We keep getting asked for an isolation transformer for machine shops and electronics rooms, where earth faults and electrical noise on the supply upset the machines. I want a floor-standing three-phase unit in its own cabinet: 75 kVA, 380 V in, 380 V out, 50 Hz, about 300 a year. The output should stay within 3% of 380 V from no load to full load, and efficiency should be at least 97%. It works indoors, in rooms up to 40 °C and near people, so hum mustn't travel into the floor. It must pass 3 kV for a minute between the two sides.

It has to fit a bay 1,100 wide, 900 deep and 1,250 mm high, not counting the cables behind it. It must weigh under 450 kg, and two people should be able to roll it into place on a level workshop floor and leave it there safely. The site's two power cables are 36 to 40 mm thick and arrive low at the back. They have four cores with M10 lugs, plus an earth with an M8 lug. The site has 125 A breakers. The supply one is a high-inrush type and has an undervoltage release on an 8 to 10 mm cable, and overheating must be able to open it. Operators should see from outside that all three output phases are live, and at what voltage. Only someone with a key or a tool gets to live parts, and IP20 is enough.

Factory cost should stay under €4,500. We're a sheet-metal and coil-winding shop. There's no money for moulds or press tools made for this job, and our hoist lifts 500 kg.

---

## What 75 kVA asks of iron and copper

The line current is 75,000 / (√3 × 380) = 114 A. Each leg is 100 x 140 mm and holds 134 cm² of steel. At 1.5 T it gives 4.44 × 50 × 1.5 × 0.0134 = 4.5 V a turn. In star each phase sees 219 V, so the primary has 49 turns.

Both windings use the same conductor, two 10 x 2.12 mm copper strips in hand. That is 42 mm² at 2.7 A/mm², and one strip size to buy. The windings hold 26.9 and 35.4 m a phase, or 38 mΩ together at 150 °C. They lose 3 × 114² × 0.038 = 1.5 kW, which is 2% of the rating. With equal turns the output would sag by that 2%, and by about 3.2% on an inductive load. The secondary therefore gets 50 turns.

| Choice | Taken | Rejected, and why |
|---|---|---|
| Core | One three-leg core, 208 kg | Three single-phase cores, even of the lighter shell type, need about 300 kg of steel, which takes the unit to about 500 kg |
| Coil insulation | Open coils, varnished | Cast resin needs coil moulds, which the budget rules out |
| Turns | 49:50 | 49:49 falls outside 3% on an inductive load |
| Terminals | At the front, behind locked doors | At the rear the cables are shorter, but every visit means taking off a screwed panel |
| Fans | Started by coil temperature | Always running, they add noise and wear at light load |

## Keeping the two sides apart

From the leg outward come former, secondary, an 8 mm air duct, a 2 mm barrier, an earthed copper screen, another 8 mm duct and the primary. The screen takes coupled noise, or a fault from the primary, to earth. Its ends stay 6 mm apart so that it isn't a shorted turn.

Four round GRP sticks, sawn from stock 8 mm rod, hold each duct open round each corner. Sticks shaped to the corners would need two pultrusion dies. The round ones stand 30° apart, on a radius of 30.3 mm in the outer duct, so between them the next layer can cut the corner by at most 30.3 × (1 − cos 15°) = 1 mm.

The primaries' ends come out below and the secondaries' above, so no leads cross. Neighbouring primaries are 11.4 mm apart. On the terminal board the input and output bars are 130 mm apart, and neighbouring bars in a group 15 mm.

## Getting the heat out

Copper loss plus an estimated 0.4 kW in the core makes about 1.9 kW. Air enters through slots in the floor and low in the panels, and rises through the ducts. It leaves by two roof grilles and 216 slots high in the rear panel (216 × 2.32 cm² = 500 cm²).

Two 160 m³/h fans start when a switch in the middle coil reaches 75 °C. At their free-air flow, 0.089 m³/s, the air warms by 1,900 / (1.1 × 1,006 × 0.089) = 19 K. Guards and grilles cut that flow, and the running fans can draw air in through the high rear slots, above the coils, so the flow through the ducts must be worked out before release. The hot spot is estimated at 173 °C in a 40 °C room, close to the 180 °C limit of class H. A switch in each coil opens at 180 °C. It lies on the secondary's outer face, cooler than the hot spot, which is over the limit by then, so a switch that opens lower must be chosen. The three lie in series on a terminal for the breaker's undervoltage release.

## Holding the core without closing a turn

Steel clamps squeeze each yoke. Four cross rods pass 10 mm beyond the yoke's ends, centre to end, so they need no holes in the iron. One rod does pass through each yoke, in an insulating sleeve, because bare it would close a turn. Four upright rods on disc springs, set to 3 kN each, press the coils between blocks. They keep pressing as the insulation settles. Liners insulate the core from its clamps, and one copper strip earths it.

## Carrying the weight to four wheels

At the 450 kg limit each of four seats carries at most 1,100 N. The transformer's feet stand on 60 mm square rubber pads, with smaller pads on top. Steel bushes take the bolts' tension, so at each seat the foot touches only rubber and hum has no steel path.

Two base channels carry the seats to the sills above the castors. With the castors swung outward, a seat is 242 mm from where its wheel touches the floor, so the moment is 266 N·m. On 3,130 mm³ at the bolt hole that is 85 MPa, against 235 for S235. Gussets carry the moment across the sills. The castors are rated at 200 kg each, and the front pair has brakes. When the cabinet is rolled in rear first, the front wheels trail forward, and each pedal's end comes 295 + 32 + 40 − 350 = 17 mm out in front, where a foot finds it.

## Terminals and indication

Eight tinned copper bars carry M10 studs. Each site stud's head is shut in a pocket of the board by its bar, so it can't fall back, and a square hole in the bar keeps it from turning. Clear covers go over both groups. M63 glands low in the rear frame grip cables of 34 to 45 mm, and an M20 gland takes the trip cable.

Three voltmeters and three lamps on the left door are fed through 2 A fuses. Locks, hinges, meters, lamps, fans, castors, fuse holders and glands are bought.

## Pieces and processes

At 300 a year without special tools, nearly everything is cut from sheet, strip or stock profile.

| Pieces | Material | Process | What it asks |
|---|---|---|---|
| Frames, top rails, doors, top panel, post channel, door stops | steel DC01, 1.5 and 2 mm | laser, bend, powder coat | inside radius of one thickness |
| Floor, side and rear panels | steel DC01 | turret punch, bend, powder coat | one 40 x 6 slot tool |
| Sills, gussets, base channels | mild steel S235, 4 mm | laser, bend where needed, powder coat | weld access |
| Clamps, feet, board brackets | mild steel S235, 4 and 5 mm | laser, bend, paint | slots where clamps must close |
| Legs, yokes | grain-oriented electrical steel | shear, notch, punch, stack | straight mitred strips |
| Windings | copper | wind, impregnate | rounded corners |
| Formers, barriers, end rings | glass cloth and aramid | wind | same outline as the coils |
| Screens, earth strip, terminal bars | copper ETP | laser, bend or wrap | flat blanks |
| Star bars | copper ETP | saw, braze | 20 mm laps |
| Duct sticks, blocks | pultruded GRP | saw | constant section |
| Terminal board | G10 laminate | rout, drill | pockets from one side |
| Core liners | G10 laminate | saw, drill | flat strip |
| Terminal covers | PC V0 | cut, bend hot | one radius |
| Pads | rubber NBR | water jet | flat outline |
| Pad bushes; rod sleeves | mild steel S235; filament-wound GRP | saw from tube | stock sizes |
| Rating plate; warning sign | aluminium 5052-H32; polyester film | cut flat | flat outline |

## Assembly round one hoist

1. Weld and coat the cabinet, then fit castors and glands.
2. Wind the coils layer on layer, with the duct sticks held round the corners by glass tape.
3. Clamp the lower yoke and legs, then add feet and earth strip.
4. Lower the coils on, bolt down the screens and join the leads. Lay in the upper yoke, clamp, varnish and bake.
5. Fit and wire the terminal board and fuses, then fit the covers.
6. Hoist the transformer in through the open top and bolt it down.
7. Hang the doors, wire up, and close the top, sides and rear. The side and rear panels stand on their flanges with their holes at the right height, but must be nudged sideways and held until a screw is in.

## Check against the brief

| Target | Verdict |
|---|---|
| 75 kVA, 380 V, 50 Hz | Sized for 114 A; full-load heating to be tested |
| Output within 3% | 388 V at no load (+2%), about 380 V loaded and 388 × (1 − 0.032) = 376 V (−1%) on an inductive load by estimate; to be tested |
| Efficiency 97% | About 97.5% by estimate; to be tested |
| 3 kV for a minute | To be tested |
| Room at 40 °C | Estimated hot spot 7 K under the limit, unsure until the duct flow is known; to be tested |
| Hum | Rubber above and below the feet; to be tested |
| Bay 1,100 x 900 x 1,250 | Met: 965 x 778 x 1,130 with castors swung outward and glands counted |
| Under 450 kg | Met: 406 kg |
| Rolled by two, stays put | Castors and two brakes fitted; push to be tested. The brakes are on the front pair, because in the bay (1,100 − 900) / 2 leaves 100 mm a side, too narrow to get at the rear |
| Site cables and lugs | Met: M63 glands for 34 to 45 mm and an M20 gland for 6 to 12 mm, M10 and M8 studs |
| Overheating opens the breaker | Not shown: the site can wire the trip terminal, for a release of up to 250 V, but the switches open too late, and the buyer must be asked for the release's voltage |
| Voltage seen from outside | Met: a meter and a lamp for each phase; the meters read phase to neutral, about 220 V |
| Key or tool; IP20 | Locks and screws fitted; vents 6 mm wide at most; finger test to be done |
| 500 kg hoist | Met: the whole unit weighs 406 kg |
| No moulds or press tools | Met: the pads are cut by water jet, which saves a steel-rule die, and the duct sticks are sawn from stock rod, which saves two pultrusion dies |
| €4,500 | Not costed; parts and shop hours must be added up before release. Served by varnished coils, one strip size, sheet parts without special tools and bought fittings |

Weak spots:
- There is no inrush limiter, so the unit depends on the site's high-inrush breaker. The inrush peak must be worked out, and the buyer asked for the breaker's trip curve.
- The doors have no gasket, so dust gets in.
- On an uneven floor two diagonal castors could carry nearly everything. That is 203 kg each, just over their rating, so the floor must be level. This stays open until stronger castors are chosen and the base channels' stress is worked out with only two wheels bearing.

design.py (build123d, millimetres) builds the pieces and their assembly, and ends with product, the parts list, where each made piece names the folder of its shop programs. Its other words: bodies: what moves as one, the first standing still; joins: how the copies of a body hold; joints: a tree, each at 0 in the pose drawn; stops: copies that meet at the end of a range; order: each copy with the way it comes from, and how far; show: about six seconds of the product at work; yearly: how many are made in a year; spec: the ratings, loads, sizes and flows of such a product; tools: tool points with their payload; harnesses: wires and cables with their ends, holds and runs, cut to length. Part 1 of 3:

FILE: design.py
"""Three-phase dry-type isolation transformer, 75 kVA, 380/380 V star-star, in a cabinet on castors."""

from build123d import *


# Rating; the cabinet holds no main switch or fuse: the site's 125 A breakers clear faults.
# The supply's is a high-inrush type, and its undervoltage release is wired through the trip terminals.
VOLTS, AMPS, HERTZ = 380, 114, 50

# Sheet metal; every inside bend radius is one thickness
SKIN, SHEET, PLATE = 1.5, 2, 4  # panels, frame, load bearers
CLEAR = {3: 3.2, 4: 4.5, 5: 5.5, 6: 6.6, 8: 9, 10: 11, 12: 13.5}  # clearance holes
CLINCH_HOLE, WELD_NUT_HOLE = 6.4, 14.8  # for M5 clinch nuts and DIN 929 M12

# Cabinet
WIDTH, DEPTH, HEIGHT = 900, 700, 1000
BORDER, POST, GAP = 45, 50, 2
RIM, RECESS = 50, 32
RETURN = RIM - 2 * SHEET  # depth of the corner posts
SIDE_X = WIDTH / 2 - SHEET  # face that carries a side panel
OPEN_W, OPEN_H = (WIDTH - POST) / 2 - BORDER, HEIGHT - 2 * BORDER
DOOR_X = (POST + OPEN_W) / 2
DOOR_DEEP, STOP_LIP, FLANGE, LEDGE = 18, 12, 20, 25
SILL_W, SILL_H = 96, 45
FLOOR_W = 2 * (SIDE_X - SILL_W)
BASE_W, BASE_H, BASE_Y = 80, 40, 180
GUSSET_Y = BASE_Y + (BASE_W - PLATE) / 2
REAR_OPEN_W, GUSSET_HOLE = 650, 10
SIDE_W, REAR_W, PANEL_H = DEPTH - 2 * RETURN - 3, REAR_OPEN_W - 3, HEIGHT - 10
PANEL_SCREW_Z = HEIGHT / 2 - 30
SIDE_SCREWS, REAR_SCREWS = (-250, 0, 250), (-285, -95, 95, 285)
TOP_SCREW_X, TOP_SCREW_Y = 386, 120
VENT, VENT_PITCH, INLET_Z, OUTLET_Z = (40, 6), (50, 18), -300, 275
SIDE_VENTS, REAR_VENTS, FLOOR_VENTS = {INLET_Z: (10, 12)}, {INLET_Z: (12, 8), OUTLET_Z: (12, 18)}, (12, 14)
POWER_GLAND, TRIP_GLAND, GLAND_X, POWER_GLAND_Z, TRIP_GLAND_Z = 63, 20, 385, -390, -290  # in the rear frame
GLAND = {63: (68, 50, 15, 45), 20: (25, 26, 9, 12)}  # across flats, height, thread length and bore
GLAND_NUT = {63: (75, 8), 20: (27, 6)}  # across flats and height
FAN_X, FAN_Y, FAN_HOLES = 220, 120, 105
FAN, FAN_DEEP, GUARD_T, FAN_EARTH_Y = 120, 38, 1, -40
GRILLE_R, GRILLE_SLOT, GRILLE_PITCH = 57, 5.5, 7.5
CLIP_Y = FAN_Y + FAN_HOLES / 2

# Castors
CASTOR_H, WHEEL_D, WHEEL_W, HUB_D, TRAIL = 130, 100, 30, 78, 32
CASTOR_X, CASTOR_Y = SIDE_X - SILL_W / 2, DEPTH / 2 - 55
CASTOR_PLATE, CASTOR_HOLES = (64, 92, 4), (45, 72)
SWIVELS = (0, 90, 0, 180)
AXLE_Z = WHEEL_D / 2 - CASTOR_H
BOTTOM, MIDDLE, TOP = CASTOR_H, CASTOR_H + HEIGHT / 2, CASTOR_H + HEIGHT

# Door fittings; heights count from the middle of the doors
HINGE, HINGE_T, HINGE_HOLES, HINGE_Z = 60, 6, 36, 350
HINGE_X = WIDTH / 2 - BORDER - GAP / 2
LOCK_X, LOCK_FACE, SPINDLE_Z, HANDLE_PIN = 84, (36, 144, 4), 56, (61, 7.5)
LOCK_BODY, LOCK_SCREWS = (28, 136, 14), 50
METER, BEZEL, DIAL, METER_PITCH, METER_Z, POINTER_AT = 80, 10, 69, 108, 265, (23, -23)
METER_BODY, METER_DEEP, METER_STUDS, METER_MOUTH, PIN_PITCH = 75, 40, 50, (0, -29, -46), 10
LAMP_D, LAMP_Z = 29, 140
LAMP_BODY, LAMP_HOLE, LAMP_DEEP = 22, 22.5, 45  # IEC 60947-5-1
TAG, TAG_Z, TAG_RIVETS, FILM = (105, 85), 12, (96, 76), 0.5
SIGN_SIDE, SIGN_Z = 194, -149

# Core and clamps: 49 turns on 135 cm2 give 1.5 T
LEG, STACK, LEG_PITCH, WINDOW_H, LAMINATION = 100, 140, 200, 340, 0.3
BOOK, STEP_LAP = 2.5, 6  # eight strips are laid at a time, and lap the book below at each joint
CLAMP_L, CLAMP_W, CLAMP_T, LUG_X, LINER = 600, 55, 5, 200, 2
CLAMP_Y = STACK / 2 + LINER
GRIP = 2 * (CLAMP_Y + CLAMP_T)
CROSS_RODS, UPRIGHT_X, FLANGE_HOLE, TAKE_UP = (520, 44), 100, 35, 4
CROSS_L, UPRIGHT_L, YOKE_ROD_Z = 200, 400, 22  # the last from a yoke's middle toward its back
ISOLATOR, SLEEVE_HOLE = (16.5, 30, 4), 16.5
SLEEVE = (12.4, 16, GRIP + 2 * ISOLATOR[2] - TAKE_UP)
EARTH_X, EARTH_STRIP, FOIL = 50, (20, 30), 0.3  # the strip's width and its depth in the stack
EARTH_STRIP_Y = STACK / 2 - BOOK - FOIL / 2
FOOT_X, FOOT_L, FOOT, SOCKET_HOLE, PAD, PAD_CORNER = 190, 420, 50, 26, (60, 8), 4
TUBE, TOP_PAD_D, SQUEEZE = (14, 20), 37, 1
BUSH_L = 2 * PAD[1] + PLATE - SQUEEZE
BASE_TOP = BOTTOM + SHEET + BASE_H
FOOT_Z = BASE_TOP + PAD[1]
CORE_Z = FOOT_Z + FOOT + LINER
COIL_Z = CORE_Z + LEG + WINDOW_H / 2
YOKE_Z = COIL_Z + WINDOW_H / 2
LEGS = (-LEG_PITCH, 0, LEG_PITCH)
BOLT_Y = CLAMP_Y + FLANGE_HOLE

# Coils: each layer from and to, measured outward from the leg
FORMER, SECONDARY, BARRIER, SCREEN, PRIMARY = (1, 4), (4, 15), (23, 25), (25, 25 + FOIL), (33.3, 44.3)
WINDING_H, RING_H, SCREEN_GAP, SCREEN_TAB, CORNER = 280, 10, 6, (55, 24), 1
PRIMARY_TURNS, SECONDARY_TURNS = 49, 50  # the extra turn makes up the drop under load
STRIP = (10, 2.12)  # two side by side, in four layers with 0.25 of aramid paper between them
COIL_H = WINDING_H + 2 * RING_H
DUCT = BARRIER[0] - SECONDARY[1]
BLOCK, BLOCK_L, BLOCK_X = (WINDOW_H - COIL_H) / 2, 44, 58
SWITCH, SWITCH_X = (8, 4, 20), 37

# Terminal board, with the input behind the left door and the output behind the right; heights count from the coils' middle
BOARD, BOARD_CORNER, BOARD_Y = (620, 350, 10), 6, -210
GROUP_X, STUD_PITCH, STUD_Z = 167.5, 55, -35
OUTPUTS = [GROUP_X + (k - 1.5) * STUD_PITCH for k in range(4)]  # L1, L2, L3, N
INPUTS = [-x for x in OUTPUTS]  # L3, L2, L1, N
TERMINALS = INPUTS + OUTPUTS
BAR_W, BAR_T, BAR_SCREWS, TAIL_STUD = 30, 5, 16, 38  # the last behind the board's face
TAIL_X = BAR_W / 2 + BAR_T  # inner face of a bar's tail
STUD_HEAD, STUD_NECK, STUD_L = (22.3, 5.8), (10.4, 4), 30  # ISO 8678 M10
SQUARE_HOLE, HEAD_POCKET, TAIL_SLOT = 10.8, (23, 6), (13, 36, 3.5)
COVER, COVER_T, COVER_Z, COVER_GAP = (225, 135, 40), 2, -42, 10
COVER_SCREWS = COVER[0] + FLANGE
BRACKET, BRACKET_X, BRACKET_Z = (30, 100, 75), 282, 150
RAIL_L, RAIL_Z, RAIL_SCREWS, RAIL_H, POLE, HOLDER_H, HOLDER_MOUTH = 200, 118, 175, 7.5, 17.8, 80, 20
RAIL_X = BRACKET_X - RAIL_SCREWS / 2
HOLDER_XS, TRIP_BLOCK = (152, 205.6, 229.8), (6.2, 48, 40)  # the block's pitch, height and depth
TIE_SPAN, SITE_TIE_Z = 18, -128  # pairs of holes for cable ties
LOOM_TIES, LEAD_TIE = [(50, 155), (-90, 155), (-230, 155)], (-60, 80)

# Lead-outs: the two strips of a winding's end in their glass sleeve
LEAD_W, LEAD_T, LEAD_X, LEAD_OUT, LEAD_END = 21, 3, 15, COIL_H / 2 + 6.5, 128
START_Y, FINISH_Y = -152, BOARD_Y + TAIL_STUD
STAR, LEAD_LUG, LUG_BARREL = (480, 3, 20), (22, 40, 4), 14
EARTH_STUDS = [(-100, -BASE_Y), (100, -BASE_Y), (EARTH_X, BASE_Y)]  # supply, load and core jumper
LUG_T, EARTH_LUG_T = 1, 2.5  # room for ring lugs under the strap and earth nuts

UP = (Align.CENTER, Align.CENTER, Align.MIN)
DOWN = (Align.CENTER, Align.CENTER, Align.MAX)
SIGNS = (-1, 1)


def bent(t, *points):
    """Section of a sheet of thickness t, bent along this middle line."""
    with BuildSketch() as section:
        with BuildLine():
            FilletPolyline(*points, radius=1.5 * t)
        trace(line_width=t)
    return section.sketch


def channel(t, width, height):
    """U section with its back on the x axis; a negative height hangs down."""
    x, y = (width - t) / 2, t / 2 if height > 0 else -t / 2
    return bent(t, (-x, height), (-x, y), (x, y), (x, height))


# Welded cabinet


def frame_blank():
    """A face of the cabinet with its corner posts and its length of the top rim."""
    top, mid = (HEIGHT - SHEET) / 2, SHEET / 2
    with BuildPart() as frame:
        with BuildSketch(Plane.YZ):
            add(bent(SHEET, (-HEIGHT / 2, -mid), (top, -mid), (top, mid - RIM), (top - RECESS - 6, mid - RIM)))
        extrude(amount=WIDTH / 2 - 2 * SHEET, both=True)
        with Locations((0, top, -RETURN)), GridLocations(WIDTH - RIM, 0, 2, 1):
            Box(RIM, 2 * RIM, RIM, align=DOWN, mode=Mode.SUBTRACT)
        with BuildSketch(Plane.XZ.offset(HEIGHT / 2)):
            add(channel(SHEET, WIDTH, -RETURN))
        extrude(amount=2 * SHEET - HEIGHT)
    return frame.part


def make_front_frame():
    with BuildPart() as frame:
        add(frame_blank())
        with BuildSketch():
            with GridLocations(2 * DOOR_X, 0, 2, 1):
                Rectangle(OPEN_W, OPEN_H)
            with GridLocations(2 * HINGE_X + HINGE_HOLES, 2 * HINGE_Z, 2, 2), GridLocations(0, HINGE_HOLES, 1, 2):
                Circle(CLEAR[6] / 2)
        extrude(amount=-SHEET, mode=Mode.SUBTRACT)
    return frame.part


def make_rear_frame():
    with BuildPart() as frame:
        add(frame_blank())
        with BuildSketch():  # service opening and cable entries
            Rectangle(REAR_OPEN_W, OPEN_H)
            with Locations((0, POWER_GLAND_Z)), GridLocations(2 * GLAND_X, 0, 2, 1):
                Circle(POWER_GLAND / 2 + 0.2)
            with Locations((-GLAND_X, TRIP_GLAND_Z)):
                Circle(TRIP_GLAND / 2 + 0.2)
            with Locations([(x, s * PANEL_SCREW_Z) for x in REAR_SCREWS for s in SIGNS]):
                Circle(CLINCH_HOLE / 2)
        extrude(amount=-SHEET, mode=Mode.SUBTRACT)
    return frame.part


def make_top_rail():
    """Side of the rim, with a ledge for the top panel; the origin is on its outer top edge."""
    mid, wall, ledge = SHEET / 2, SHEET - RIM, -RECESS - SKIN
    with BuildPart() as rail:
        with BuildSketch(Plane.XZ):
            add(bent(SHEET, (-mid, -BORDER), (-mid, -mid), (wall + mid, -mid), (wall + mid, ledge - mid), (wall - LEDGE, ledge - mid)))
        extrude(amount=DEPTH / 2 - RETURN, both=True)
        with Locations((wall, 0, ledge + SHEET)), GridLocations(0, DEPTH - RIM - 1, 1, 2):
            Box(2 * LEDGE, RIM, RIM, align=DOWN, mode=Mode.SUBTRACT)
        with Locations((TOP_SCREW_X - SIDE_X, 0, ledge)), GridLocations(0, 2 * TOP_SCREW_Y, 1, 2):
            Hole(CLINCH_HOLE / 2, SHEET)
        with Locations(Plane.YZ), Locations([(y, PANEL_SCREW_Z - HEIGHT / 2) for y in SIDE_SCREWS]):
            Hole(CLINCH_HOLE / 2, SHEET)
    return rail.part


def make_sill():
    with BuildPart() as sill:
        with BuildSketch(Plane.XZ):
            add(channel(PLATE, SILL_W, SILL_H))
        extrude(amount=DEPTH / 2 - 2 * SHEET, both=True)
        with GridLocations(0, 2 * CASTOR_Y, 1, 2), GridLocations(*CASTOR_HOLES, 2, 2):
            Hole(CLEAR[8] / 2)
        with Locations(Plane.YZ.offset(SILL_W / 2)), Locations([(y, HEIGHT / 2 - PANEL_SCREW_Z) for y in SIDE_SCREWS]):
            Hole(CLINCH_HOLE / 2, PLATE)
    return sill.part


def make_sill_gusset():  # carries a base channel's moment across the sill to the castor
    with BuildPart() as gusset:
        with BuildSketch() as outline:
            Rectangle(SILL_W - 2 * PLATE - 1, SHEET + BASE_H - PLATE, align=(Align.CENTER, Align.MIN))
            chamfer(outline.vertices().group_by(Axis.Y)[0], 2 * PLATE)
            with Locations((0, BASE_H / 2)):  # the site's cable is tied here
                Circle(GUSSET_HOLE / 2, mode=Mode.SUBTRACT)
        extrude(amount=PLATE / 2, both=True)
    return gusset.part


def make_base_channel():
    with BuildPart() as base:
        with BuildSketch(Plane.YZ):
            add(channel(PLATE, BASE_W, -BASE_H))
        extrude(amount=FLOOR_W / 2, both=True)
        with GridLocations(2 * FOOT_X, 0, 2, 1):
            Hole(WELD_NUT_HOLE / 2)
    return base.part


def make_floor():
    with BuildPart() as floor:
        with BuildSketch(Plane.YZ):
            add(channel(SHEET, DEPTH - 2 * SHEET, FLANGE))
        extrude(amount=FLOOR_W / 2, both=True)
        with BuildSketch():
            with GridLocations(*VENT_PITCH, *FLOOR_VENTS):
                SlotOverall(*VENT)
        extrude(amount=SHEET, mode=Mode.SUBTRACT)
    return floor.part


def make_post_channel():  # the doors shut on its lips; the cams grip behind them, tight by the powder coat
    x, mid, lip = (POST - SHEET) / 2, SHEET / 2, POST / 2 + STOP_LIP
    with BuildPart() as post:
        with BuildSketch(Plane.XZ):
            add(bent(SHEET, (-lip, mid - DOOR_DEEP), (-x, mid - DOOR_DEEP), (-x, -mid), (x, -mid), (x, mid - DOOR_DEEP), (lip, mid - DOOR_DEEP)))
        extrude(amount=OPEN_H / 2 - STOP_LIP - 1, both=True)
    return post.part


def make_door_stop():  # stands 1 behind the shut doors, so that they can't bind by the hinges
    mid, deep = SHEET / 2, DOOR_DEEP + 1
    with BuildPart() as stop:
        with BuildSketch(Plane.YZ):
            add(bent(SHEET, (FLANGE, -mid), (mid, -mid), (mid, mid - deep), (-STOP_LIP, mid - deep)))
        extrude(amount=FLOOR_W / 2 - 7, both=True)
    return stop.part


# Panels and doors


def wall_panel(width, screws, vents):
    with BuildPart() as panel:
        Box(width - 4 * SKIN, PANEL_H, SKIN, align=DOWN)
        with BuildSketch(Plane.XZ.offset(OPEN_H / 2 - 0.5)):  # stood on these flanges, the panel has its holes in line
            add(channel(SKIN, width, -FLANGE))
        extrude(amount=3.5 - OPEN_H)
        with BuildSketch():
            for z, counts in vents.items():
                with Locations((0, z)), GridLocations(*VENT_PITCH, *counts):
                    SlotOverall(*VENT)
            with Locations([(x, s * PANEL_SCREW_Z) for x in screws for s in SIGNS]):
                Circle(CLEAR[6] / 2)
        extrude(amount=-SKIN, mode=Mode.SUBTRACT)
    return panel.part


def make_side_panel():
    return wall_panel(SIDE_W, SIDE_SCREWS, SIDE_VENTS)


def make_rear_panel():
    return wall_panel(REAR_W, REAR_SCREWS, REAR_VENTS)


def fan_openings():
    with BuildSketch() as grille:  # rings too narrow for a fingertip, between four spokes
        for k in range(5):
            Circle(GRILLE_R - k * GRILLE_PITCH)
            Circle(GRILLE_R - k * GRILLE_PITCH - GRILLE_SLOT, mode=Mode.SUBTRACT)
        for angle in (45, -45):
            Rectangle(FAN, 5, rotation=angle, mode=Mode.SUBTRACT)
        with GridLocations(FAN_HOLES, FAN_HOLES, 2, 2):
            Circle(CLEAR[4] / 2)
    return grille.sketch


def make_top_panel():
    width, depth = WIDTH - 2 * RIM - 6, DEPTH - 2 * RIM - 2
    grille = fan_openings()
    with BuildPart() as panel:
        Box(width, depth - 4 * SKIN, SKIN, align=DOWN)
        with BuildSketch(Plane.YZ):
            add(channel(SKIN, depth, -FLANGE))
        extrude(amount=width / 2 - LEDGE, both=True)
        with BuildSketch():
            with Locations((-FAN_X, FAN_Y), (FAN_X, FAN_Y)):
                add(grille)
            with Locations((0, CLIP_Y)):
                Circle(CLEAR[4] / 2)
            with GridLocations(2 * TOP_SCREW_X, 2 * TOP_SCREW_Y, 2, 2):
                Circle(CLEAR[6] / 2)
        extrude(amount=-SKIN, mode=Mode.SUBTRACT)
    return panel.part


def door_blank(side):
    """A pan with holes for hinges and lock; side is -1 for the left door."""
    width, height = OPEN_W - 2 * GAP, OPEN_H - 2 * GAP
    with BuildPart() as door:
        for plane, across, along in ((Plane.XZ, width, height), (Plane.YZ, height, width)):
            with BuildSketch(plane):
                add(channel(SKIN, across, -DOOR_DEEP))
            extrude(amount=along / 2 - 2 * SKIN, both=True)
        with BuildSketch():
            with Locations([(side * (HINGE_X - HINGE_HOLES / 2 - DOOR_X), s * HINGE_Z) for s in SIGNS]), GridLocations(0, HINGE_HOLES, 1, 2):
                Circle(CLEAR[6] / 2)
            with Locations((side * (LOCK_X - DOOR_X), 0)):
                Rectangle(LOCK_BODY[0] + 0.5, LOCK_BODY[1] + 0.5)
        extrude(amount=-SKIN, mode=Mode.SUBTRACT)
    return door.part


def make_left_door():
    with BuildPart() as door:
        add(door_blank(-1))
        with BuildSketch():
            with Locations((0, METER_Z)), GridLocations(METER_PITCH, 0, 3, 1):
                Rectangle(METER_BODY + 1, METER_BODY + 1)
            with Locations((0, LAMP_Z)), GridLocations(METER_PITCH, 0, 3, 1):
                Circle(LAMP_HOLE / 2)
            with Locations((0, TAG_Z)), GridLocations(*TAG_RIVETS, 2, 2):
                Circle(CLEAR[3] / 2)
        extrude(amount=-SKIN, mode=Mode.SUBTRACT)
    return door.part


def make_right_door():
    return door_blank(1)


def make_rating_plate():
    with BuildPart() as plate:
        with BuildSketch():
            RectangleRounded(*TAG, 2)
            with GridLocations(*TAG_RIVETS, 2, 2):
                Circle(CLEAR[3] / 2, mode=Mode.SUBTRACT)
        extrude(amount=FILM)
    return plate.part


def make_warning_sign():
    with BuildPart() as sign:
        with BuildSketch() as outline:
            Triangle(a=SIGN_SIDE, b=SIGN_SIDE, c=SIGN_SIDE)
            fillet(outline.vertices(), 12)
        extrude(amount=FILM)
    return sign.part


# Core and clamps


def laminated(outline):
    """Books of mitred strips. In every other book the legs are a lap longer and the yokes shorter, so that they interleave."""
    with BuildPart() as stack:
        for k in range(round(STACK / BOOK)):
            with BuildSketch(Plane.XZ.offset(k * BOOK - STACK / 2)):
                Polygon(*dict.fromkeys(outline(k % 2 * STEP_LAP)), align=None)
        extrude(amount=BOOK)
    return stack.part


def make_yoke():
    x, half = LEG_PITCH, LEG / 2

    def outline(lap):
        right = [(0, half + lap), (half + lap, 0), (x - half - lap, 0), (x + half - lap, LEG)]
        return right + [(-u, v) for u, v in reversed(right)]

    with BuildPart() as yoke:
        add(laminated(outline))
        with Locations(Plane.XZ), Locations((0, half + YOKE_ROD_Z)):  # over the centre leg, where there is iron to spare
            Hole(SLEEVE_HOLE / 2)
        with Locations((EARTH_X, EARTH_STRIP_Y, LEG)):  # two books part here for the earth strip
            Box(EARTH_STRIP[0], FOIL, EARTH_STRIP[1], align=DOWN, mode=Mode.SUBTRACT)
    return yoke.part


def make_outer_leg():
    x, z = LEG / 2, WINDOW_H / 2
    return laminated(lambda lap: [(-x, z + lap), (-x, -z - lap), (x - lap, -z - LEG), (x, -z - LEG), (x, z + LEG), (x - lap, z + LEG)])


def make_centre_leg():
    x, z = LEG / 2, WINDOW_H / 2
    return laminated(lambda lap: [(-x, z + lap), (-x, -z - lap), (0, -z - lap - x), (x, -z - lap), (x, z + lap), (0, z + lap + x)])


def make_rod_sleeve():
    """Keeps the rod through a yoke from closing a turn; its ends slide in the insulating washers."""
    return make_ring(*SLEEVE)


def make_clamp_liner():
    with BuildPart() as liner:
        Box(2 * LEG_PITCH + LEG, LEG, LINER, align=DOWN)
        with Locations((0, YOKE_ROD_Z)):
            Hole(SLEEVE_HOLE / 2)
    return liner.part


def make_foot_liner():
    with BuildPart() as liner:
        Box(FOOT, 2 * (CLAMP_Y + CLAMP_W), LINER, align=DOWN)
        with GridLocations(0, 2 * BOLT_Y, 1, 2):
            Hole(SLEEVE_HOLE / 2)
    return liner.part


def make_core_earth_strip():
    """The core's only earth: from between two books of the lower yoke to the earth bolt."""
    width, depth = EARTH_STRIP
    y = EARTH_STRIP_Y - BOLT_Y
    with BuildPart() as strip:
        with BuildSketch(Plane.YZ):
            add(bent(FOIL, (width / 2, FOIL / 2), (y, FOIL / 2), (y, FOIL + WASHER[8][2] + depth)))
        extrude(amount=width / 2, both=True)
        Hole(CLEAR[8] / 2)
    return strip.part


def make_lower_clamp():
    with BuildPart() as clamp:
        with BuildSketch(Plane.YZ):
            add(channel(CLAMP_T, LEG, CLAMP_W))
        extrude(amount=CLAMP_L / 2, both=True)
        with GridLocations(*CROSS_RODS, 2, 2):
            Hole(CLEAR[12] / 2)
        with Locations((0, -YOKE_ROD_Z)):
            Hole(SLEEVE_HOLE / 2)
        with BuildSketch(Plane.XZ), Locations((0, FLANGE_HOLE)):
            with GridLocations(2 * UPRIGHT_X, 0, 2, 1):
                Circle(CLEAR[12] / 2)
            with GridLocations(LEG_PITCH, 0, 3, 1):  # screen bolts
                Circle(CLEAR[6] / 2)
        extrude(amount=-LEG, mode=Mode.SUBTRACT)
        with BuildSketch(Plane.XZ), Locations((0, FLANGE_HOLE)):
            with Locations((EARTH_X, 0)):
                Circle(CLEAR[8] / 2)
            with GridLocations(2 * FOOT_X, 0, 2, 1):
                Circle(CLEAR[12] / 2)
        extrude(amount=LEG, mode=Mode.SUBTRACT)
    return clamp.part


def make_upper_clamp():
    low = (CLAMP_T - LEG) / 2
    with BuildPart() as clamp:
        with BuildSketch(Plane.YZ):
            add(bent(CLAMP_T, (LEG / 2, CLAMP_T / 2), (low, CLAMP_T / 2), (low, CLAMP_W)))
        extrude(amount=CLAMP_L / 2, both=True)
        with BuildSketch(), Locations((-LUG_X, LEG / 2), (LUG_X, LEG / 2)):  # lifting lugs
            SlotOverall(90, 60, rotation=90)
            with Locations((0, 15)):
                Circle(12, mode=Mode.SUBTRACT)
        extrude(amount=CLAMP_T)
        with GridLocations(*CROSS_RODS, 2, 2):
            Hole(CLEAR[12] / 2)
        with BuildSketch(), Locations((0, YOKE_ROD_Z)):  # the slot lets the clamp settle on the coils
            SlotOverall(SLEEVE_HOLE + TAKE_UP, SLEEVE_HOLE, rotation=90)
        extrude(amount=CLAMP_T, mode=Mode.SUBTRACT)
        with Locations(Plane.XZ), Locations((-UPRIGHT_X, FLANGE_HOLE), (UPRIGHT_X, FLANGE_HOLE)):
            Hole(CLEAR[12] / 2)
    return clamp.part


def make_foot():
    web, mid = -FOOT / 2 - PLATE, PLATE / 2
    with BuildPart() as foot:
        with BuildSketch(Plane.XZ):
            add(bent(PLATE, (FOOT / 2, mid), (web, mid), (web, FOOT - mid), (FOOT / 2 - 5, FOOT - mid)))
        extrude(amount=FOOT_L / 2, both=True)
        with BuildSketch(Plane.XY.offset(FOOT)):
            with GridLocations(0, 2 * BASE_Y, 1, 2):  # way in for the base bolts and their socket
                Circle(SOCKET_HOLE / 2)
            with GridLocations(0, 2 * BOLT_Y, 1, 2):  # the slots let the clamps close on the yoke
                SlotOverall(CLEAR[12] + TAKE_UP, CLEAR[12], rotation=90)
        extrude(amount=-PLATE, mode=Mode.SUBTRACT)
        with Locations((0, -BASE_Y, PLATE), (0, BASE_Y, PLATE)):
            Hole(TUBE[1] / 2 + 2, PLATE)
    return foot.part


def make_pad():
    with BuildPart() as pad:
        Box(PAD[0], PAD[0], PAD[1], align=UP)
        fillet(pad.edges().filter_by(Axis.Z), PAD_CORNER)
        Hole(TUBE[1] / 2)
    return pad.part


def make_top_pad():
    return make_ring(TUBE[1], TOP_PAD_D, PAD[1])


def make_pad_bush():
    """The base bolt tightens on this, and the foot floats between its two pads."""
    return make_ring(*TUBE, BUSH_L)


# Coils


def coil_layer(layer, height):
    with BuildPart() as tube:
        with BuildSketch():
            for out, mode in ((layer[1], Mode.ADD), (layer[0], Mode.SUBTRACT)):
                RectangleRounded(LEG + 2 * out, STACK + 2 * out, out + CORNER, mode=mode)
        extrude(amount=height / 2, both=True)
    return tube.part


def winding_ends(layer):
    """Where the start leaves the innermost layer, and the finish the outermost."""
    return [(LEAD_X, -STACK / 2 - layer[0] - LEAD_T / 2), (-LEAD_X, -STACK / 2 - layer[1] + LEAD_T / 2)]


def winding(layer):
    """Both ends rise through the end ring, and are bent forward clear of all turns."""
    with BuildPart() as coil:
        add(coil_layer(layer, WINDING_H))
        for (x, y), reach in zip(winding_ends(layer), (START_Y, FINISH_Y)):
            with BuildSketch(Plane.YZ.offset(x)):
                add(bent(LEAD_T, (y, WINDING_H / 2), (y, LEAD_OUT), (reach, LEAD_OUT), (reach, LEAD_END)))
            extrude(amount=LEAD_W / 2, both=True)
    return coil.part


def end_ring(layer):
    with BuildPart() as ring:
        add(coil_layer(layer, RING_H))
        with Locations(winding_ends(layer)):
            Box(LEAD_W + 2, LEAD_T + 1, RING_H, mode=Mode.SUBTRACT)
    return ring.part


def make_former():
    return coil_layer(FORMER, COIL_H)


def make_secondary_winding():
    return winding(SECONDARY)


def make_barrier():
    return coil_layer(BARRIER, COIL_H)


def make_screen():
    """Foil, earthed by a tab of 16 mm2 that is bolted to the clamp; the gap keeps it from being a shorted turn."""
    y, z = STACK / 2 + SCREEN[0] + FOIL / 2, (FOIL - WINDOW_H) / 2
    with BuildPart() as screen:
        add(coil_layer(SCREEN, WINDING_H))
        Box(SCREEN_GAP, STACK, COIL_H, align=(Align.CENTER, Align.MAX, Align.CENTER), mode=Mode.SUBTRACT)
        with BuildSketch(Plane.YZ):
            add(bent(FOIL, (y, -WINDING_H / 2), (y, z), (y + SCREEN_TAB[1], z)))
        extrude(amount=SCREEN_TAB[0] / 2, both=True)
        with Locations((0, BOLT_Y)):
            Hole(CLEAR[8] / 2)
    return screen.part


def make_primary_winding():
    return winding(PRIMARY)


def make_inner_end_ring():
    return end_ring(SECONDARY)


def make_outer_end_ring():
    return end_ring(PRIMARY)


def make_duct_stick():
    """Stock rod; four hold a duct open round each corner, where the next layer is pulled tight over them."""
    with BuildPart() as stick:
        Cylinder(DUCT / 2, COIL_H)
    return stick.part


def make_support_block():
    with BuildPart() as block:
        Box(BLOCK, BLOCK_L, BLOCK)
    return block.part


# Copper bars and terminal board


def make_star_bar():
    with BuildPart() as bar:
        Box(*STAR)
    return bar.part


def make_terminal_bar():
    """The site's lug lies on its face; its tail passes through the board to the coil's lead. Square holes keep the studs from turning."""
    mid = BAR_T / 2
    with BuildPart() as bar:
        with Locations((0, STUD_Z / 2)):
            Box(BAR_W, BAR_W - STUD_Z, BAR_T, align=UP)
        with BuildSketch(Plane.XZ):
            add(bent(BAR_T, (0, mid), (TAIL_X + mid, mid), (TAIL_X + mid, -TAIL_STUD - BAR_W / 2)))
        extrude(amount=BAR_W / 2, both=True)
        with Locations((0, STUD_Z), (TAIL_X, 0, -TAIL_STUD)):
            Box(SQUARE_HOLE, SQUARE_HOLE, SQUARE_HOLE, mode=Mode.SUBTRACT)
        with GridLocations(0, BAR_SCREWS, 1, 2):
            Hole(CLEAR[5] / 2)
    return bar.part


def make_terminal_board():
    """Stands between the site's cables and the coils with their leads."""
    with BuildPart() as board:
        with BuildSketch():
            RectangleRounded(*BOARD[:2], BOARD_CORNER)
            with Locations([(x + TAIL_X, 0) for x in TERMINALS]):
                RectangleRounded(*TAIL_SLOT, mode=Mode.SUBTRACT)
        extrude(amount=-BOARD[2])
        with Locations([(x, STUD_Z) for x in TERMINALS]):  # each stud's head is shut in here by its bar
            Hole(HEAD_POCKET[0] / 2, HEAD_POCKET[1])
        with Locations([(x, 0) for x in TERMINALS]), GridLocations(0, BAR_SCREWS, 1, 2):
            Hole(CLEAR[5] / 2)
        with Locations([(x, SITE_TIE_Z) for x in TERMINALS]), GridLocations(TIE_SPAN, 0, 2, 1):
            Hole(CLEAR[5] / 2)
        with Locations(LOOM_TIES + [(s * LEAD_TIE[0], s * LEAD_TIE[1]) for s in SIGNS]), GridLocations(0, TIE_SPAN, 1, 2):
            Hole(CLEAR[5] / 2)
        with Locations((RAIL_X, RAIL_Z)), GridLocations(RAIL_SCREWS, 0, 2, 1):
            Hole(CLEAR[5] / 2)
        with GridLocations(2 * BRACKET_X, 2 * BRACKET_Z, 2, 2):
            Hole(CLEAR[8] / 2)
        with Locations([(s * GROUP_X, COVER_Z) for s in SIGNS]), GridLocations(COVER_SCREWS, 0, 2, 1):  # tapped M5
            Hole(2.5)
    return board.part


def make_terminal_cover():
    """Hood over four terminals, open below for the site's cables; the fuses' feed wires pass under its roof."""
    width, height, depth = COVER
    x, mid, roof = width / 2, COVER_T / 2, height / 2 + 1.5 * COVER_T
    with BuildPart() as cover:
        with BuildSketch(Plane.XZ):
            add(bent(COVER_T, (-x - FLANGE, mid), (-x, mid), (-x, depth + mid), (x, depth + mid), (x, mid), (x + FLANGE, mid)))
        extrude(amount=height / 2, both=True)
        with BuildSketch(Plane.YZ):
            add(bent(COVER_T, (0, depth + mid), (roof, depth + mid), (roof, COVER_GAP)))
        extrude(amount=x - 2 * COVER_T, both=True)
        with GridLocations(COVER_SCREWS, 0, 2, 1):
            Hole(CLEAR[6] / 2)
    return cover.part


def make_board_bracket():
    """An angle, lapped on a clamp's flange; a screw of the fuse rail passes through one of them and earths the rail."""
    width, depth, height = BRACKET
    heel, mid = WINDOW_H / 2 + CLAMP_T + PLATE / 2 - BRACKET_Z, PLATE / 2
    with BuildPart() as bracket:
        with BuildSketch(Plane.YZ):
            add(bent(PLATE, (heel + mid - height, -mid), (heel, -mid), (heel, -depth)))
        extrude(amount=width / 2, both=True)
        with BuildSketch():
            for z, d in ((BRACKET_Z, 8), (RAIL_Z, 5)):
                with Locations((0, z - BRACKET_Z)):
                    SlotOverall(CLEAR[d] + TAKE_UP, CLEAR[d], rotation=90)
        extrude(amount=-PLATE, mode=Mode.SUBTRACT)
    return bracket.part


# Bought units


def hinge_leaf(side):
    """A leaf with a knuckle of full length; the pin lies along y."""
    with BuildPart() as leaf:
        with BuildSketch(), Locations((side * (HINGE / 2 + HINGE_T + 0.4) / 2, 0)):
            RectangleRounded(HINGE / 2 - HINGE_T - 0.4, HINGE, 1.5)
        extrude(amount=HINGE_T)
        with Locations((side * HINGE_HOLES / 2, 0, HINGE_T)), GridLocations(0, HINGE_HOLES, 1, 2):
            CounterSinkHole(CLEAR[6] / 2, 6.72, counter_sink_angle=90)
        with BuildSketch(Plane.XZ):
            with Locations((0, HINGE_T)):
                Circle(HINGE_T - 0.2)
            with Locations((side * 5, HINGE_T / 2)):
                Rectangle(8, HINGE_T)
        extrude(amount=HINGE / 2, both=True)
    return leaf.part


def make_frame_leaf():
    with BuildPart() as leaf:
        add(hinge_leaf(-1))
        Box(2 * HINGE_T + 0.8, HINGE / 2, HINGE, mode=Mode.SUBTRACT)
        with Locations((0, 0, HINGE_T)):
            Cylinder(3, HINGE, rotation=(90, 0, 0))
    return leaf.part


def make_door_leaf():
    with BuildPart() as leaf:
        add(hinge_leaf(1))
        with GridLocations(0, HINGE, 1, 2):
            Box(2 * HINGE_T + 0.8, HINGE / 2 + 0.2, HINGE, mode=Mode.SUBTRACT)
        with Locations((0, 0, HINGE_T)):
            Cylinder(3.05, HINGE, rotation=(90, 0, 0), mode=Mode.SUBTRACT)
    return leaf.part


def make_lock_housing():
    with BuildPart() as housing:
        with BuildSketch():
            RectangleRounded(*LOCK_FACE[:2], 2)
        extrude(amount=LOCK_FACE[2])
        chamfer(housing.edges().group_by(Axis.Z)[-1], 1)
        Box(*LOCK_BODY, align=DOWN)
        with Locations((0, -13, -4)):  # well for handle and button
            Box(23, 106, 10, align=UP, mode=Mode.SUBTRACT)
        with Locations((0, SPINDLE_Z)):
            Cylinder(10, DOOR_DEEP + SHEET - 0.1, align=DOWN)
            Hole(6.05)
        with Locations((0, 0, -LOCK_BODY[2])), GridLocations(0, LOCK_SCREWS, 1, 2):
            Cylinder(2, 8, align=UP, mode=Mode.SUBTRACT)
    return housing.part


def make_lock_spindle():
    shoulder = DOOR_DEEP + SHEET
    with BuildPart() as spindle:
        with Locations((0, 0, LOCK_FACE[2] + 0.1)):
            Cylinder(6, shoulder + LOCK_FACE[2] + 0.1, align=DOWN)
            Box(12, 16, 6.4, align=UP)
        with Locations((0, HANDLE_PIN[0] - SPINDLE_Z, HANDLE_PIN[1])):
            Cylinder(1.5, 22, rotation=(0, 90, 0))
        with Locations((0, 0, -shoulder - 3)):  # square for the cam
            Box(8, 8, 3, align=UP)
            Cylinder(2.5, 12, align=UP, mode=Mode.SUBTRACT)
    return spindle.part


def make_lock_handle():
    """Hangs from its pin at the origin; its belly lies in the housing's well, so it can't turn until lifted."""
    with BuildPart() as handle:
        with BuildSketch(Plane.YZ):
            Polygon((0, 3), (-92, 3), (-92, -11.5), (-34, -11.5), (-24, -3), (0, -3), align=None)
            Circle(3)
            Circle(1.55, mode=Mode.SUBTRACT)
        extrude(amount=11, both=True)
        Box(12.2, 28, 10, mode=Mode.SUBTRACT)
    return handle.part


def make_lock_button():
    with BuildPart() as button:
        with BuildSketch() as outline:
            Rectangle(20, 33)
            fillet(outline.vertices().group_by(Axis.Y)[0], 8)
        extrude(amount=13)
        chamfer(button.edges().group_by(Axis.Z)[-1], 1)
        with Locations((0, 3, 13)), GridLocations(0, 4, 1, 4):  # grip of the key cover
            Box(14, 1.5, 1, mode=Mode.SUBTRACT)
    return button.part


def make_lock_cam():
    reach = LOCK_X - POST / 2 - 2
    with BuildPart() as cam:
        with BuildSketch():
            with Locations((reach / 2 - 5, 0)):
                RectangleRounded(reach + 10, 19, 5)
            Rectangle(8.1, 8.1, mode=Mode.SUBTRACT)
        extrude(amount=-3)
        chamfer(cam.faces().sort_by(Axis.Z)[-1].outer_wire().edges(), 1)  # lead-in
    return cam.part


def stirrup(span, height, width, holes):
    """Rear bracket of a door fitting; its legs bear on the door."""
    with BuildPart() as bracket:
        with BuildSketch(Plane.XZ):
            add(channel(SKIN, span, -height))
        extrude(amount=width / 2, both=True)
        with GridLocations(*holes):
            Hole(CLEAR[4] / 2)
    return bracket.part


def make_lock_bracket():
    return stirrup(LOCK_BODY[0] + 8, LOCK_BODY[2], LOCK_SCREWS + 16, (0, LOCK_SCREWS, 1, 2))


def make_meter_bracket():
    return stirrup(METER_BODY + 8, METER_DEEP, 14, (METER_STUDS, 0, 2, 1))


def dial_outline():
    with BuildSketch() as outline:
        Rectangle(DIAL, DIAL)
        chamfer(outline.vertices().sort_by_distance((DIAL, -DIAL, 0))[0], 24)
    return outline.sketch


def make_voltmeter():
    with BuildPart() as case:
        Box(METER, METER, BEZEL, align=UP)
        chamfer(case.edges().group_by(Axis.Z)[-1], 1)
        Box(METER_BODY, METER_BODY, METER_DEEP, align=DOWN)
        with BuildSketch(Plane.XY.offset(BEZEL)):
            add(dial_outline())
        extrude(amount=-5, mode=Mode.SUBTRACT)
        with Locations((*POINTER_AT, BEZEL - 3.5)):  # room for the pointer under the corner cover
            Cylinder(12, 1.5, align=UP, mode=Mode.SUBTRACT)
            Cylinder(1.05, 8, align=DOWN, mode=Mode.SUBTRACT)
        with Locations((0, 0, -METER_DEEP)):
            with GridLocations(METER_STUDS, 0, 2, 1):
                Cylinder(2, 8, align=DOWN)
            with Locations((0, -22)):  # terminal block
                Box(30, 14, 12, align=DOWN)
        with Locations(Plane.XZ.offset(-METER_MOUTH[1])), Locations((0, METER_MOUTH[2])), GridLocations(PIN_PITCH, 0, 2, 1):
            Hole(2.5, 9)
    return case.part


def make_meter_dial():
    with BuildPart() as dial:
        extrude(dial_outline(), 1)
        with BuildSketch(Plane.XY.offset(1)), Locations(POINTER_AT):
            with PolarLocations(50, 19, 90, 90, endpoint=True):
                Rectangle(3, 0.6)
            with PolarLocations(48.5, 4, 90, 90, endpoint=True):
                Rectangle(6, 0.9)
        extrude(amount=-0.3, mode=Mode.SUBTRACT)
        with Locations(POINTER_AT):
            Hole(2)
    return dial.part


def make_meter_pointer():
    with BuildPart() as pointer:
        with BuildSketch():
            Polygon((2, 1.2), (-36, 1.2), (-48, 0), (-36, -1.2), (2, -1.2), align=None)
        extrude(amount=0.5)
        Cylinder(1, 8.5, align=DOWN)
    return pointer.part


def make_meter_glass():
    with BuildPart() as glass:
        extrude(dial_outline(), 1.5)
    return glass.part


def make_lamp():
    with BuildPart() as lamp:
        Cylinder(LAMP_D / 2, 7, align=UP)
        Cylinder(LAMP_D / 2 - 3, 13, align=UP)
        fillet(lamp.edges().sort_by(Axis.Z)[-1], 3)
        Cylinder(LAMP_BODY / 2, LAMP_DEEP, align=DOWN)
        with Locations((0, 0, -LAMP_DEEP)), GridLocations(PIN_PITCH, 0, 2, 1):  # terminal mouths
            Hole(2.5, 9)
    return lamp.part


def make_castor_plate():
    with BuildPart() as plate:
        Box(*CASTOR_PLATE, align=DOWN)
        fillet(plate.edges().filter_by(Axis.Z), 8)
        with GridLocations(*CASTOR_HOLES, 2, 2):
            Hole(CLEAR[8] / 2)
        Cylinder(28, 11, align=DOWN)  # ball race
        Cylinder(6, 20.1, align=DOWN)  # king pin
        with Locations((0, 0, -20.1)):
            Cylinder(10, 3, align=DOWN)
    return plate.part


def make_castor_fork():
    with BuildPart() as fork:
        with BuildSketch(Plane.XZ) as cheek:
            Polygon((-22, -18), (-22, -40), (TRAIL - 10, AXLE_Z - 12), (TRAIL + 14, AXLE_Z - 12), (22, -18), align=None)
            fillet(cheek.vertices().group_by(Axis.Y)[0], 10)
        extrude(amount=WHEEL_W / 2 + 5, both=True)
        Box(200, WHEEL_W + 4, 200, mode=Mode.SUBTRACT)
        with Locations((0, 0, -11)):
            Cylinder(31, 9, align=DOWN)
            Hole(6.05)
        with BuildSketch(Plane.XZ), Locations((TRAIL, AXLE_Z)):
            Circle(6)
        extrude(amount=WHEEL_W / 2 + 10, both=True)
    return fork.part


def make_castor_wheel():
    with BuildPart() as wheel:
        Cylinder(HUB_D / 2, WHEEL_W)
        with Locations((0, 0, -WHEEL_W / 2), (0, 0, WHEEL_W / 2)):
            Cylinder(HUB_D / 2 - 5, 6, mode=Mode.SUBTRACT)
        Cylinder(14, WHEEL_W + 3.8)
        Hole(6.05)
    return wheel.part


def make_castor_tyre():
    with BuildPart() as tyre:
        Cylinder(WHEEL_D / 2, WHEEL_W)
        fillet(tyre.edges().filter_by(GeomType.CIRCLE), 6)
        Hole(HUB_D / 2)
    return tyre.part


def make_castor_brake():  # rocker pedal on the axle, without its cam
    with BuildPart() as brake:
        Box(80, 20, 3, align=UP)
        with Locations((-30, 8.5), (30, 8.5)):
            Box(20, 3, 18, align=UP)
        Hole(6.05)
    return brake.part


def make_fan():
    with BuildPart() as fan:
        with BuildSketch():
            RectangleRounded(FAN, FAN, 6)
            Circle(FAN / 2 - 2, mode=Mode.SUBTRACT)
            with GridLocations(FAN_HOLES, FAN_HOLES, 2, 2):
                Circle(CLEAR[4] / 2, mode=Mode.SUBTRACT)
        extrude(amount=-FAN_DEEP)
        for angle in (45, -45):
            Box(FAN, 5, 4, rotation=(0, 0, angle), align=DOWN)
        Cylinder(20, 6, align=DOWN)
        Cylinder(4, FAN_DEEP - 4, align=DOWN)
        with Locations((FAN / 2, 0, -FAN_DEEP / 2)), GridLocations(0, PIN_PITCH, 1, 2):  # tabs 2.8 x 0.5
            Box(14, 2.8, 0.5)
        with Locations(Plane.YZ.offset(FAN / 2)), Locations((FAN_EARTH_Y, -FAN_DEEP / 2)):  # earth point, tapped M4
            Hole(2, 8)
    return fan.part


def make_fan_rotor():
    with BuildPart() as rotor:
        Cylinder(24, FAN_DEEP - 12.2)
        with PolarLocations(37, 5):
            Box(34, 30, 1.5, rotation=(40, 0, 0))
        Hole(4.05)
    return rotor.part


def make_fan_guard():
    with BuildPart() as guard:
        with BuildSketch():
            RectangleRounded(FAN, FAN, 6)
            add(fan_openings(), mode=Mode.SUBTRACT)
        extrude(amount=GUARD_T)
    return guard.part


def make_din_rail():  # IEC 60715, 35 x 7.5
    with BuildPart() as rail:
        Box(RAIL_L, 27, RAIL_H, align=UP)
        with Locations((0, 0, RAIL_H)):
            Box(RAIL_L, 35, 1, align=DOWN)
            Box(RAIL_L, 25, RAIL_H - 1, align=DOWN, mode=Mode.SUBTRACT)
        with BuildSketch(), GridLocations(25, 0, RAIL_L // 25, 1):
            SlotOverall(15, 5.3)
        extrude(amount=1, mode=Mode.SUBTRACT)
    return rail.part


def make_fuse_holder(poles):  # modular, for fuses 10 x 38, with a foot for the 35 rail
    with BuildPart() as holder:
        with Locations((0, 0, -5)):
            Box(poles * POLE, HOLDER_H, 49, align=UP)
            Box(poles * POLE, 45, 65, align=UP)
        Box(poles * POLE, 35.3, 1.2, align=DOWN, mode=Mode.SUBTRACT)
        Box(poles * POLE, 32.6, 5, align=DOWN, mode=Mode.SUBTRACT)
        with Locations((0, 15, 60)), GridLocations(POLE, 0, poles, 1):  # grips of the carriers
            Box(13, 8, 5, align=UP)
        with Locations([Plane.XZ.offset(s * HOLDER_H / 2) for s in SIGNS]), Locations((0, HOLDER_MOUTH)), GridLocations(POLE, 0, poles, 1):
            Hole(3.5, 12)
    return holder.part


def make_trip_terminal():  # two poles, with a foot for the 35 rail
    pitch, height, depth = TRIP_BLOCK
    with BuildPart() as block:
        with Locations((0, 0, -5)):
            Box(2 * pitch, height, depth + 5, align=UP)
        Box(2 * pitch, 35.3, 1.2, align=DOWN, mode=Mode.SUBTRACT)
        Box(2 * pitch, 32.6, 5, align=DOWN, mode=Mode.SUBTRACT)
        with Locations([Plane.XZ.offset(s * height / 2) for s in SIGNS]), Locations((0, HOLDER_MOUTH)), GridLocations(pitch, 0, 2, 1):
            Hole(2.5, 12)
    return block.part


def make_lead_lug():  # its barrel filled by the crimped conductor
    width, length, palm = LEAD_LUG
    with BuildPart() as lug:
        with BuildSketch(), Locations((0, length / 8)):
            SlotOverall(length - 8, width, rotation=90)
        extrude(amount=palm)
        Hole(THICK_WASHER[0] / 2)
        with Locations(Plane.XZ.offset(-length)), Locations((0, LUG_BARREL / 2 + 0.2)):
            Cylinder(LUG_BARREL / 2, width + 2, align=UP)
    return lug.part


def make_thermal_switch():
    with BuildPart() as switch:
        Box(*SWITCH)
    return switch.part


def make_tie_mount():
    with BuildPart() as mount:
        Box(20, 20, 1.5, align=UP)
        Box(10, 5, 5, align=UP)
        with Locations((0, 0, 1.5)):
            Box(6, 5, 2, align=UP, mode=Mode.SUBTRACT)
    return mount.part


def make_tie_bridge():
    low, high = SKIN / 2, 5.5
    with BuildPart() as bridge:
        with BuildSketch(Plane.XZ):
            add(bent(SKIN, (-12, low), (-4, low), (-4, high), (4, high), (4, low), (12, low)))
        extrude(amount=4, both=True)
    return bridge.part


def make_screw_mount():
    with BuildPart() as mount:
        Box(12, 14, 1.5, align=UP)
        Hole(CLEAR[4] / 2)
        with Locations((0, -16)):
            add(make_tie_mount())
    return mount.part


def make_gland(d):  # without its sealing ring
    flats, height, length, bore = GLAND[d]
    with BuildPart() as gland:
        add(hexagon(flats, height / 5))
        Cylinder(flats / 2 - 1, height, align=UP)
        fillet(gland.edges().sort_by(Axis.Z)[-1], height / 6)
        Cylinder(d / 2, length, align=DOWN)
        Hole(bore / 2)
    return gland.part


# Standard fasteners: across flats, head height and nut height; washers by bore, outside and thickness
HEX = {4: (7, 2.8, 3.2), 5: (8, 3.5, 4.7), 6: (10, 4, 5.2), 8: (13, 5.3, 6.8), 10: (16, 6.4, 8.4), 12: (18, 7.5, 10.8)}
LOCK_NUT = {4: 5, 6: 7, 8: 9.2}  # heights with a nylon insert
METAL_LOCK_NUT = {6: 6, 8: 8, 12: 13.3}  # ISO 7042, for the heat of the core
WASHER = {8: (8.4, 16, 1.6), 12: (13, 24, 2.5)}
COARSE = {4: 0.7, 5: 0.8, 6: 1, 8: 1.25, 10: 1.5, 12: 1.75}  # pitches
PAN = {4: (8, 3.1), 5: (9.5, 3.7)}
WIDE_WASHER = {6: (6.4, 18, 1.6), 12: (13, 37, 3)}  # ISO 7093
THICK_WASHER = (10.5, 25, 4)  # DIN 7349
DISC_SPRING = (12.2, 28, 1.7)  # DIN 2093, at its height under 3 kN; free, it stands 2.25
CONICAL = {5: (5.3, 11, 1.2), 10: (10.5, 23, 2.5), 12: (13, 29, 3)}  # DIN 6796, drawn pressed flat
TOOTHED = {4: (8, 0.5), 5: (10, 0.6)}  # DIN 6797, drawn without their teeth


def hexagon(flats, height, bore=0):
    with BuildPart() as prism:
        with BuildSketch():
            RegularPolygon(flats / 2, 6, major_radius=False)
            if bore:
                Circle(bore / 2, mode=Mode.SUBTRACT)
        extrude(amount=height)
    return prism.part


def make_ring(bore, outside, height):
    with BuildPart() as ring:
        Cylinder(outside / 2, height, align=UP)
        Hole(bore / 2)
    return ring.part


def make_nut(d):
    return hexagon(HEX[d][0], HEX[d][2], d)


def make_lock_nut(d, heights=LOCK_NUT):
    with BuildPart() as nut:
        add(make_nut(d))
        add(make_ring(d, HEX[d][0] - 1, heights[d]))
    return nut.part


def make_flange_nut():
    with BuildPart() as nut:
        add(hexagon(HEX[8][0], 8))
        Cylinder(17.9 / 2, 1.2, align=UP)
        Hole(4)
    return nut.part


def make_weld_nut():
    with BuildPart() as nut:
        add(hexagon(19, 10))
        Cylinder(WELD_NUT_HOLE / 2 - 0.05, 0.6, align=DOWN)  # centring collar
        Hole(6)
    return nut.part


def toothed(d, fastener):
    """A screw or nut on its captive toothed washer."""
    with BuildPart() as unit:
        add(make_ring(d, *TOOTHED[d]))
        with Locations((0, 0, TOOTHED[d][1])):
            add(fastener)
    return unit.part


def make_bolt(d, length):
    with BuildPart() as bolt:
        add(hexagon(*HEX[d][:2]))
        Cylinder(d / 2, length, align=DOWN)
    return bolt.part


def make_terminal_stud():
    across, height = STUD_HEAD
    with BuildPart() as stud:
        Cylinder(across / 2, height, align=UP)
        fillet(stud.edges().sort_by(Axis.Z)[-1], height - 1)
        Box(STUD_NECK[0], *STUD_NECK, align=DOWN)
        Cylinder(5, STUD_L, align=DOWN)
    return stud.part


def make_pan_screw(d, length):
    across, height = PAN[d]
    with BuildPart() as screw:
        Cylinder(across / 2, height, align=UP)
        fillet(screw.edges().sort_by(Axis.Z)[-1], height / 2)
        Cylinder(d / 2, length, align=DOWN)
        with Locations((0, 0, height)), PolarLocations(0, 2, 0, 180):
            Box(d - 0.5, 1, height, mode=Mode.SUBTRACT)
    return screw.part


def make_hinge_screw():
    with BuildPart() as screw:
        Cone(3, 6.72, 3.72, align=DOWN)
        Cylinder(3, 20, align=DOWN)
        with Locations((0, 0, -2.5)):
            add(hexagon(4, 2.5), mode=Mode.SUBTRACT)
    return screw.part


def make_rod(d, length):
    with BuildPart() as rod:
        Cylinder(d / 2, length, align=DOWN)
    return rod.part


def make_weld_stud(d, length):
    with BuildPart() as stud:
        Cylinder(d, 1, align=UP)  # bare contact flange
        Cylinder(d / 2, length, align=UP)
    return stud.part


def make_clinch_nut():
    with BuildPart() as nut:
        Cylinder(4.35, 2, align=UP)
        Cylinder(CLINCH_HOLE / 2, 0.9, align=DOWN)
        Hole(2.5)
    return nut.part


def make_rivet():
    with BuildPart() as rivet:
        Cylinder(2.6, 1.8, align=UP)
        fillet(rivet.edges().sort_by(Axis.Z)[-1], 1.7)
        mirror(about=Plane.XY.offset(-(SKIN + FILM) / 2))
        Cylinder(1.5, SKIN + FILM, align=DOWN)
    return rivet.part


# Places. Each has its z pointing out of the face that it lies on.


def front(x, z):
    return Pos(x, -DEPTH / 2, MIDDLE + z) * Rot(90, 0, 0)


def on_board(x, z):
    return Pos(x, BOARD_Y, COIL_Z + z) * Rot(90, 0, 0)


def over(places, height):
    return [place * Pos(0, 0, height) for place in places]


def behind(place, depth):
    """The same place on the far side of a wall."""
    return place * Pos(0, 0, -depth) * Rot(0, 180, 0)


def under(places, depth):
    return [behind(place, depth) for place in places]

def grid(places, *pattern):
    return [place * spot for place in places for spot in GridLocations(*pattern)]


def put(piece, places):
    return [place * piece for place in places]


HALF_TURNS = [Rot(0, 0, 180), Rot(0, 0, 0)]
UPSIDE_DOWN = Rot(0, 180, 0)
rear = Rot(0, 0, 180) * front(0, 0)
sides = [turn * Pos(SIDE_X, 0, MIDDLE) * Location(Plane.YZ) for turn in HALF_TURNS]
roof = Pos(0, 0, TOP - RECESS)
sill_holes = [side * Pos(y, -PANEL_SCREW_Z) for side in sides for y in SIDE_SCREWS]
rail_holes = [side * Pos(y, PANEL_SCREW_Z) for side in sides for y in SIDE_SCREWS]
ledge_holes = grid(over([roof], -SKIN), 2 * TOP_SCREW_X, 2 * TOP_SCREW_Y, 2, 2)
rear_holes = [rear * Pos(x, s * PANEL_SCREW_Z) for x in REAR_SCREWS for s in SIGNS]
fans = [roof * Pos(s * FAN_X, FAN_Y) * Rot(0, 0, 90 + 90 * s) for s in SIGNS]
fan_holes = grid(fans, FAN_HOLES, FAN_HOLES, 2, 2)
clip_hole = [roof * Pos(0, CLIP_Y) * Rot(0, 0, 90)]
fan_earths = [place * Pos(FAN / 2, FAN_EARTH_Y, -SKIN - FAN_DEEP / 2) * Rot(0, 90, 0) for place in fans]
glands = [rear * Pos(-s * GLAND_X, POWER_GLAND_Z) for s in SIGNS]
trip_gland = rear * Pos(-GLAND_X, TRIP_GLAND_Z)
gussets = [Pos(i * CASTOR_X, j * GUSSET_Y, BOTTOM + PLATE) * Rot(90, 0, 0) for i in SIGNS for j in SIGNS]

castors = [Pos(i * CASTOR_X, j * CASTOR_Y, BOTTOM) for j in SIGNS for i in SIGNS]
castor_holes = grid(castors, *CASTOR_HOLES, 2, 2)
forks = [place * Rot(0, 0, angle) for place, angle in zip(castors, SWIVELS)]
axles = [place * Pos(TRAIL, 0, AXLE_Z) * Rot(90, 0, 0) for place in forks]

hinges = [front(s * HINGE_X, k * HINGE_Z) * Rot(0, 0, 90 + 90 * s) for s in SIGNS for k in SIGNS]
frame_hinge_holes = grid([place * Pos(-HINGE_HOLES / 2, 0) for place in hinges], 0, HINGE_HOLES, 1, 2)
door_hinge_holes = grid([place * Pos(HINGE_HOLES / 2, 0) for place in hinges], 0, HINGE_HOLES, 1, 2)
locks = [front(s * LOCK_X, 0) for s in SIGNS]
spindles = [place * Pos(0, SPINDLE_Z) for place in locks]
handles = [place * Pos(0, *HANDLE_PIN) for place in locks]
cams = [place * Rot(0, 0, 90 + 90 * s) for place, s in zip(over(spindles, -DOOR_DEEP - SHEET), SIGNS)]
lock_backs = under(locks, LOCK_BODY[2] + SKIN)
METER_XS = [k * METER_PITCH - DOOR_X for k in (-1, 0, 1)]
meters = [front(x, METER_Z) for x in METER_XS]
pointers = [place * Pos(*POINTER_AT, BEZEL - 3) for place in meters]
meter_backs = under(meters, METER_DEEP + SKIN)
lamps = [front(x, LAMP_Z) for x in METER_XS]

pads = [Pos(i * FOOT_X, j * BASE_Y, BASE_TOP) for j in SIGNS for i in SIGNS]
lower_clamps = [turn * Pos(0, -CLAMP_Y, CORE_Z + LEG / 2) * Rot(90, 0, 0) for turn in HALF_TURNS[::-1]]
upper_clamps = [Pos(0, 0, LEG + WINDOW_H) * place for place in lower_clamps]
cross_holes = grid(over([lower_clamps[0], upper_clamps[0]], CLAMP_T), *CROSS_RODS, 2, 2)
upright_holes = grid([Pos(0, 0, YOKE_Z + CLAMP_T)], 2 * UPRIGHT_X, 2 * BOLT_Y, 2, 2)
upright_seats = upright_holes + under(upright_holes, WINDOW_H + 2 * CLAMP_T)
liners = [place * HALF_TURNS[0] for place in lower_clamps] + upper_clamps
yoke_holes = [place * Pos(0, YOKE_ROD_Z, CLAMP_T) for place in liners[::2]]
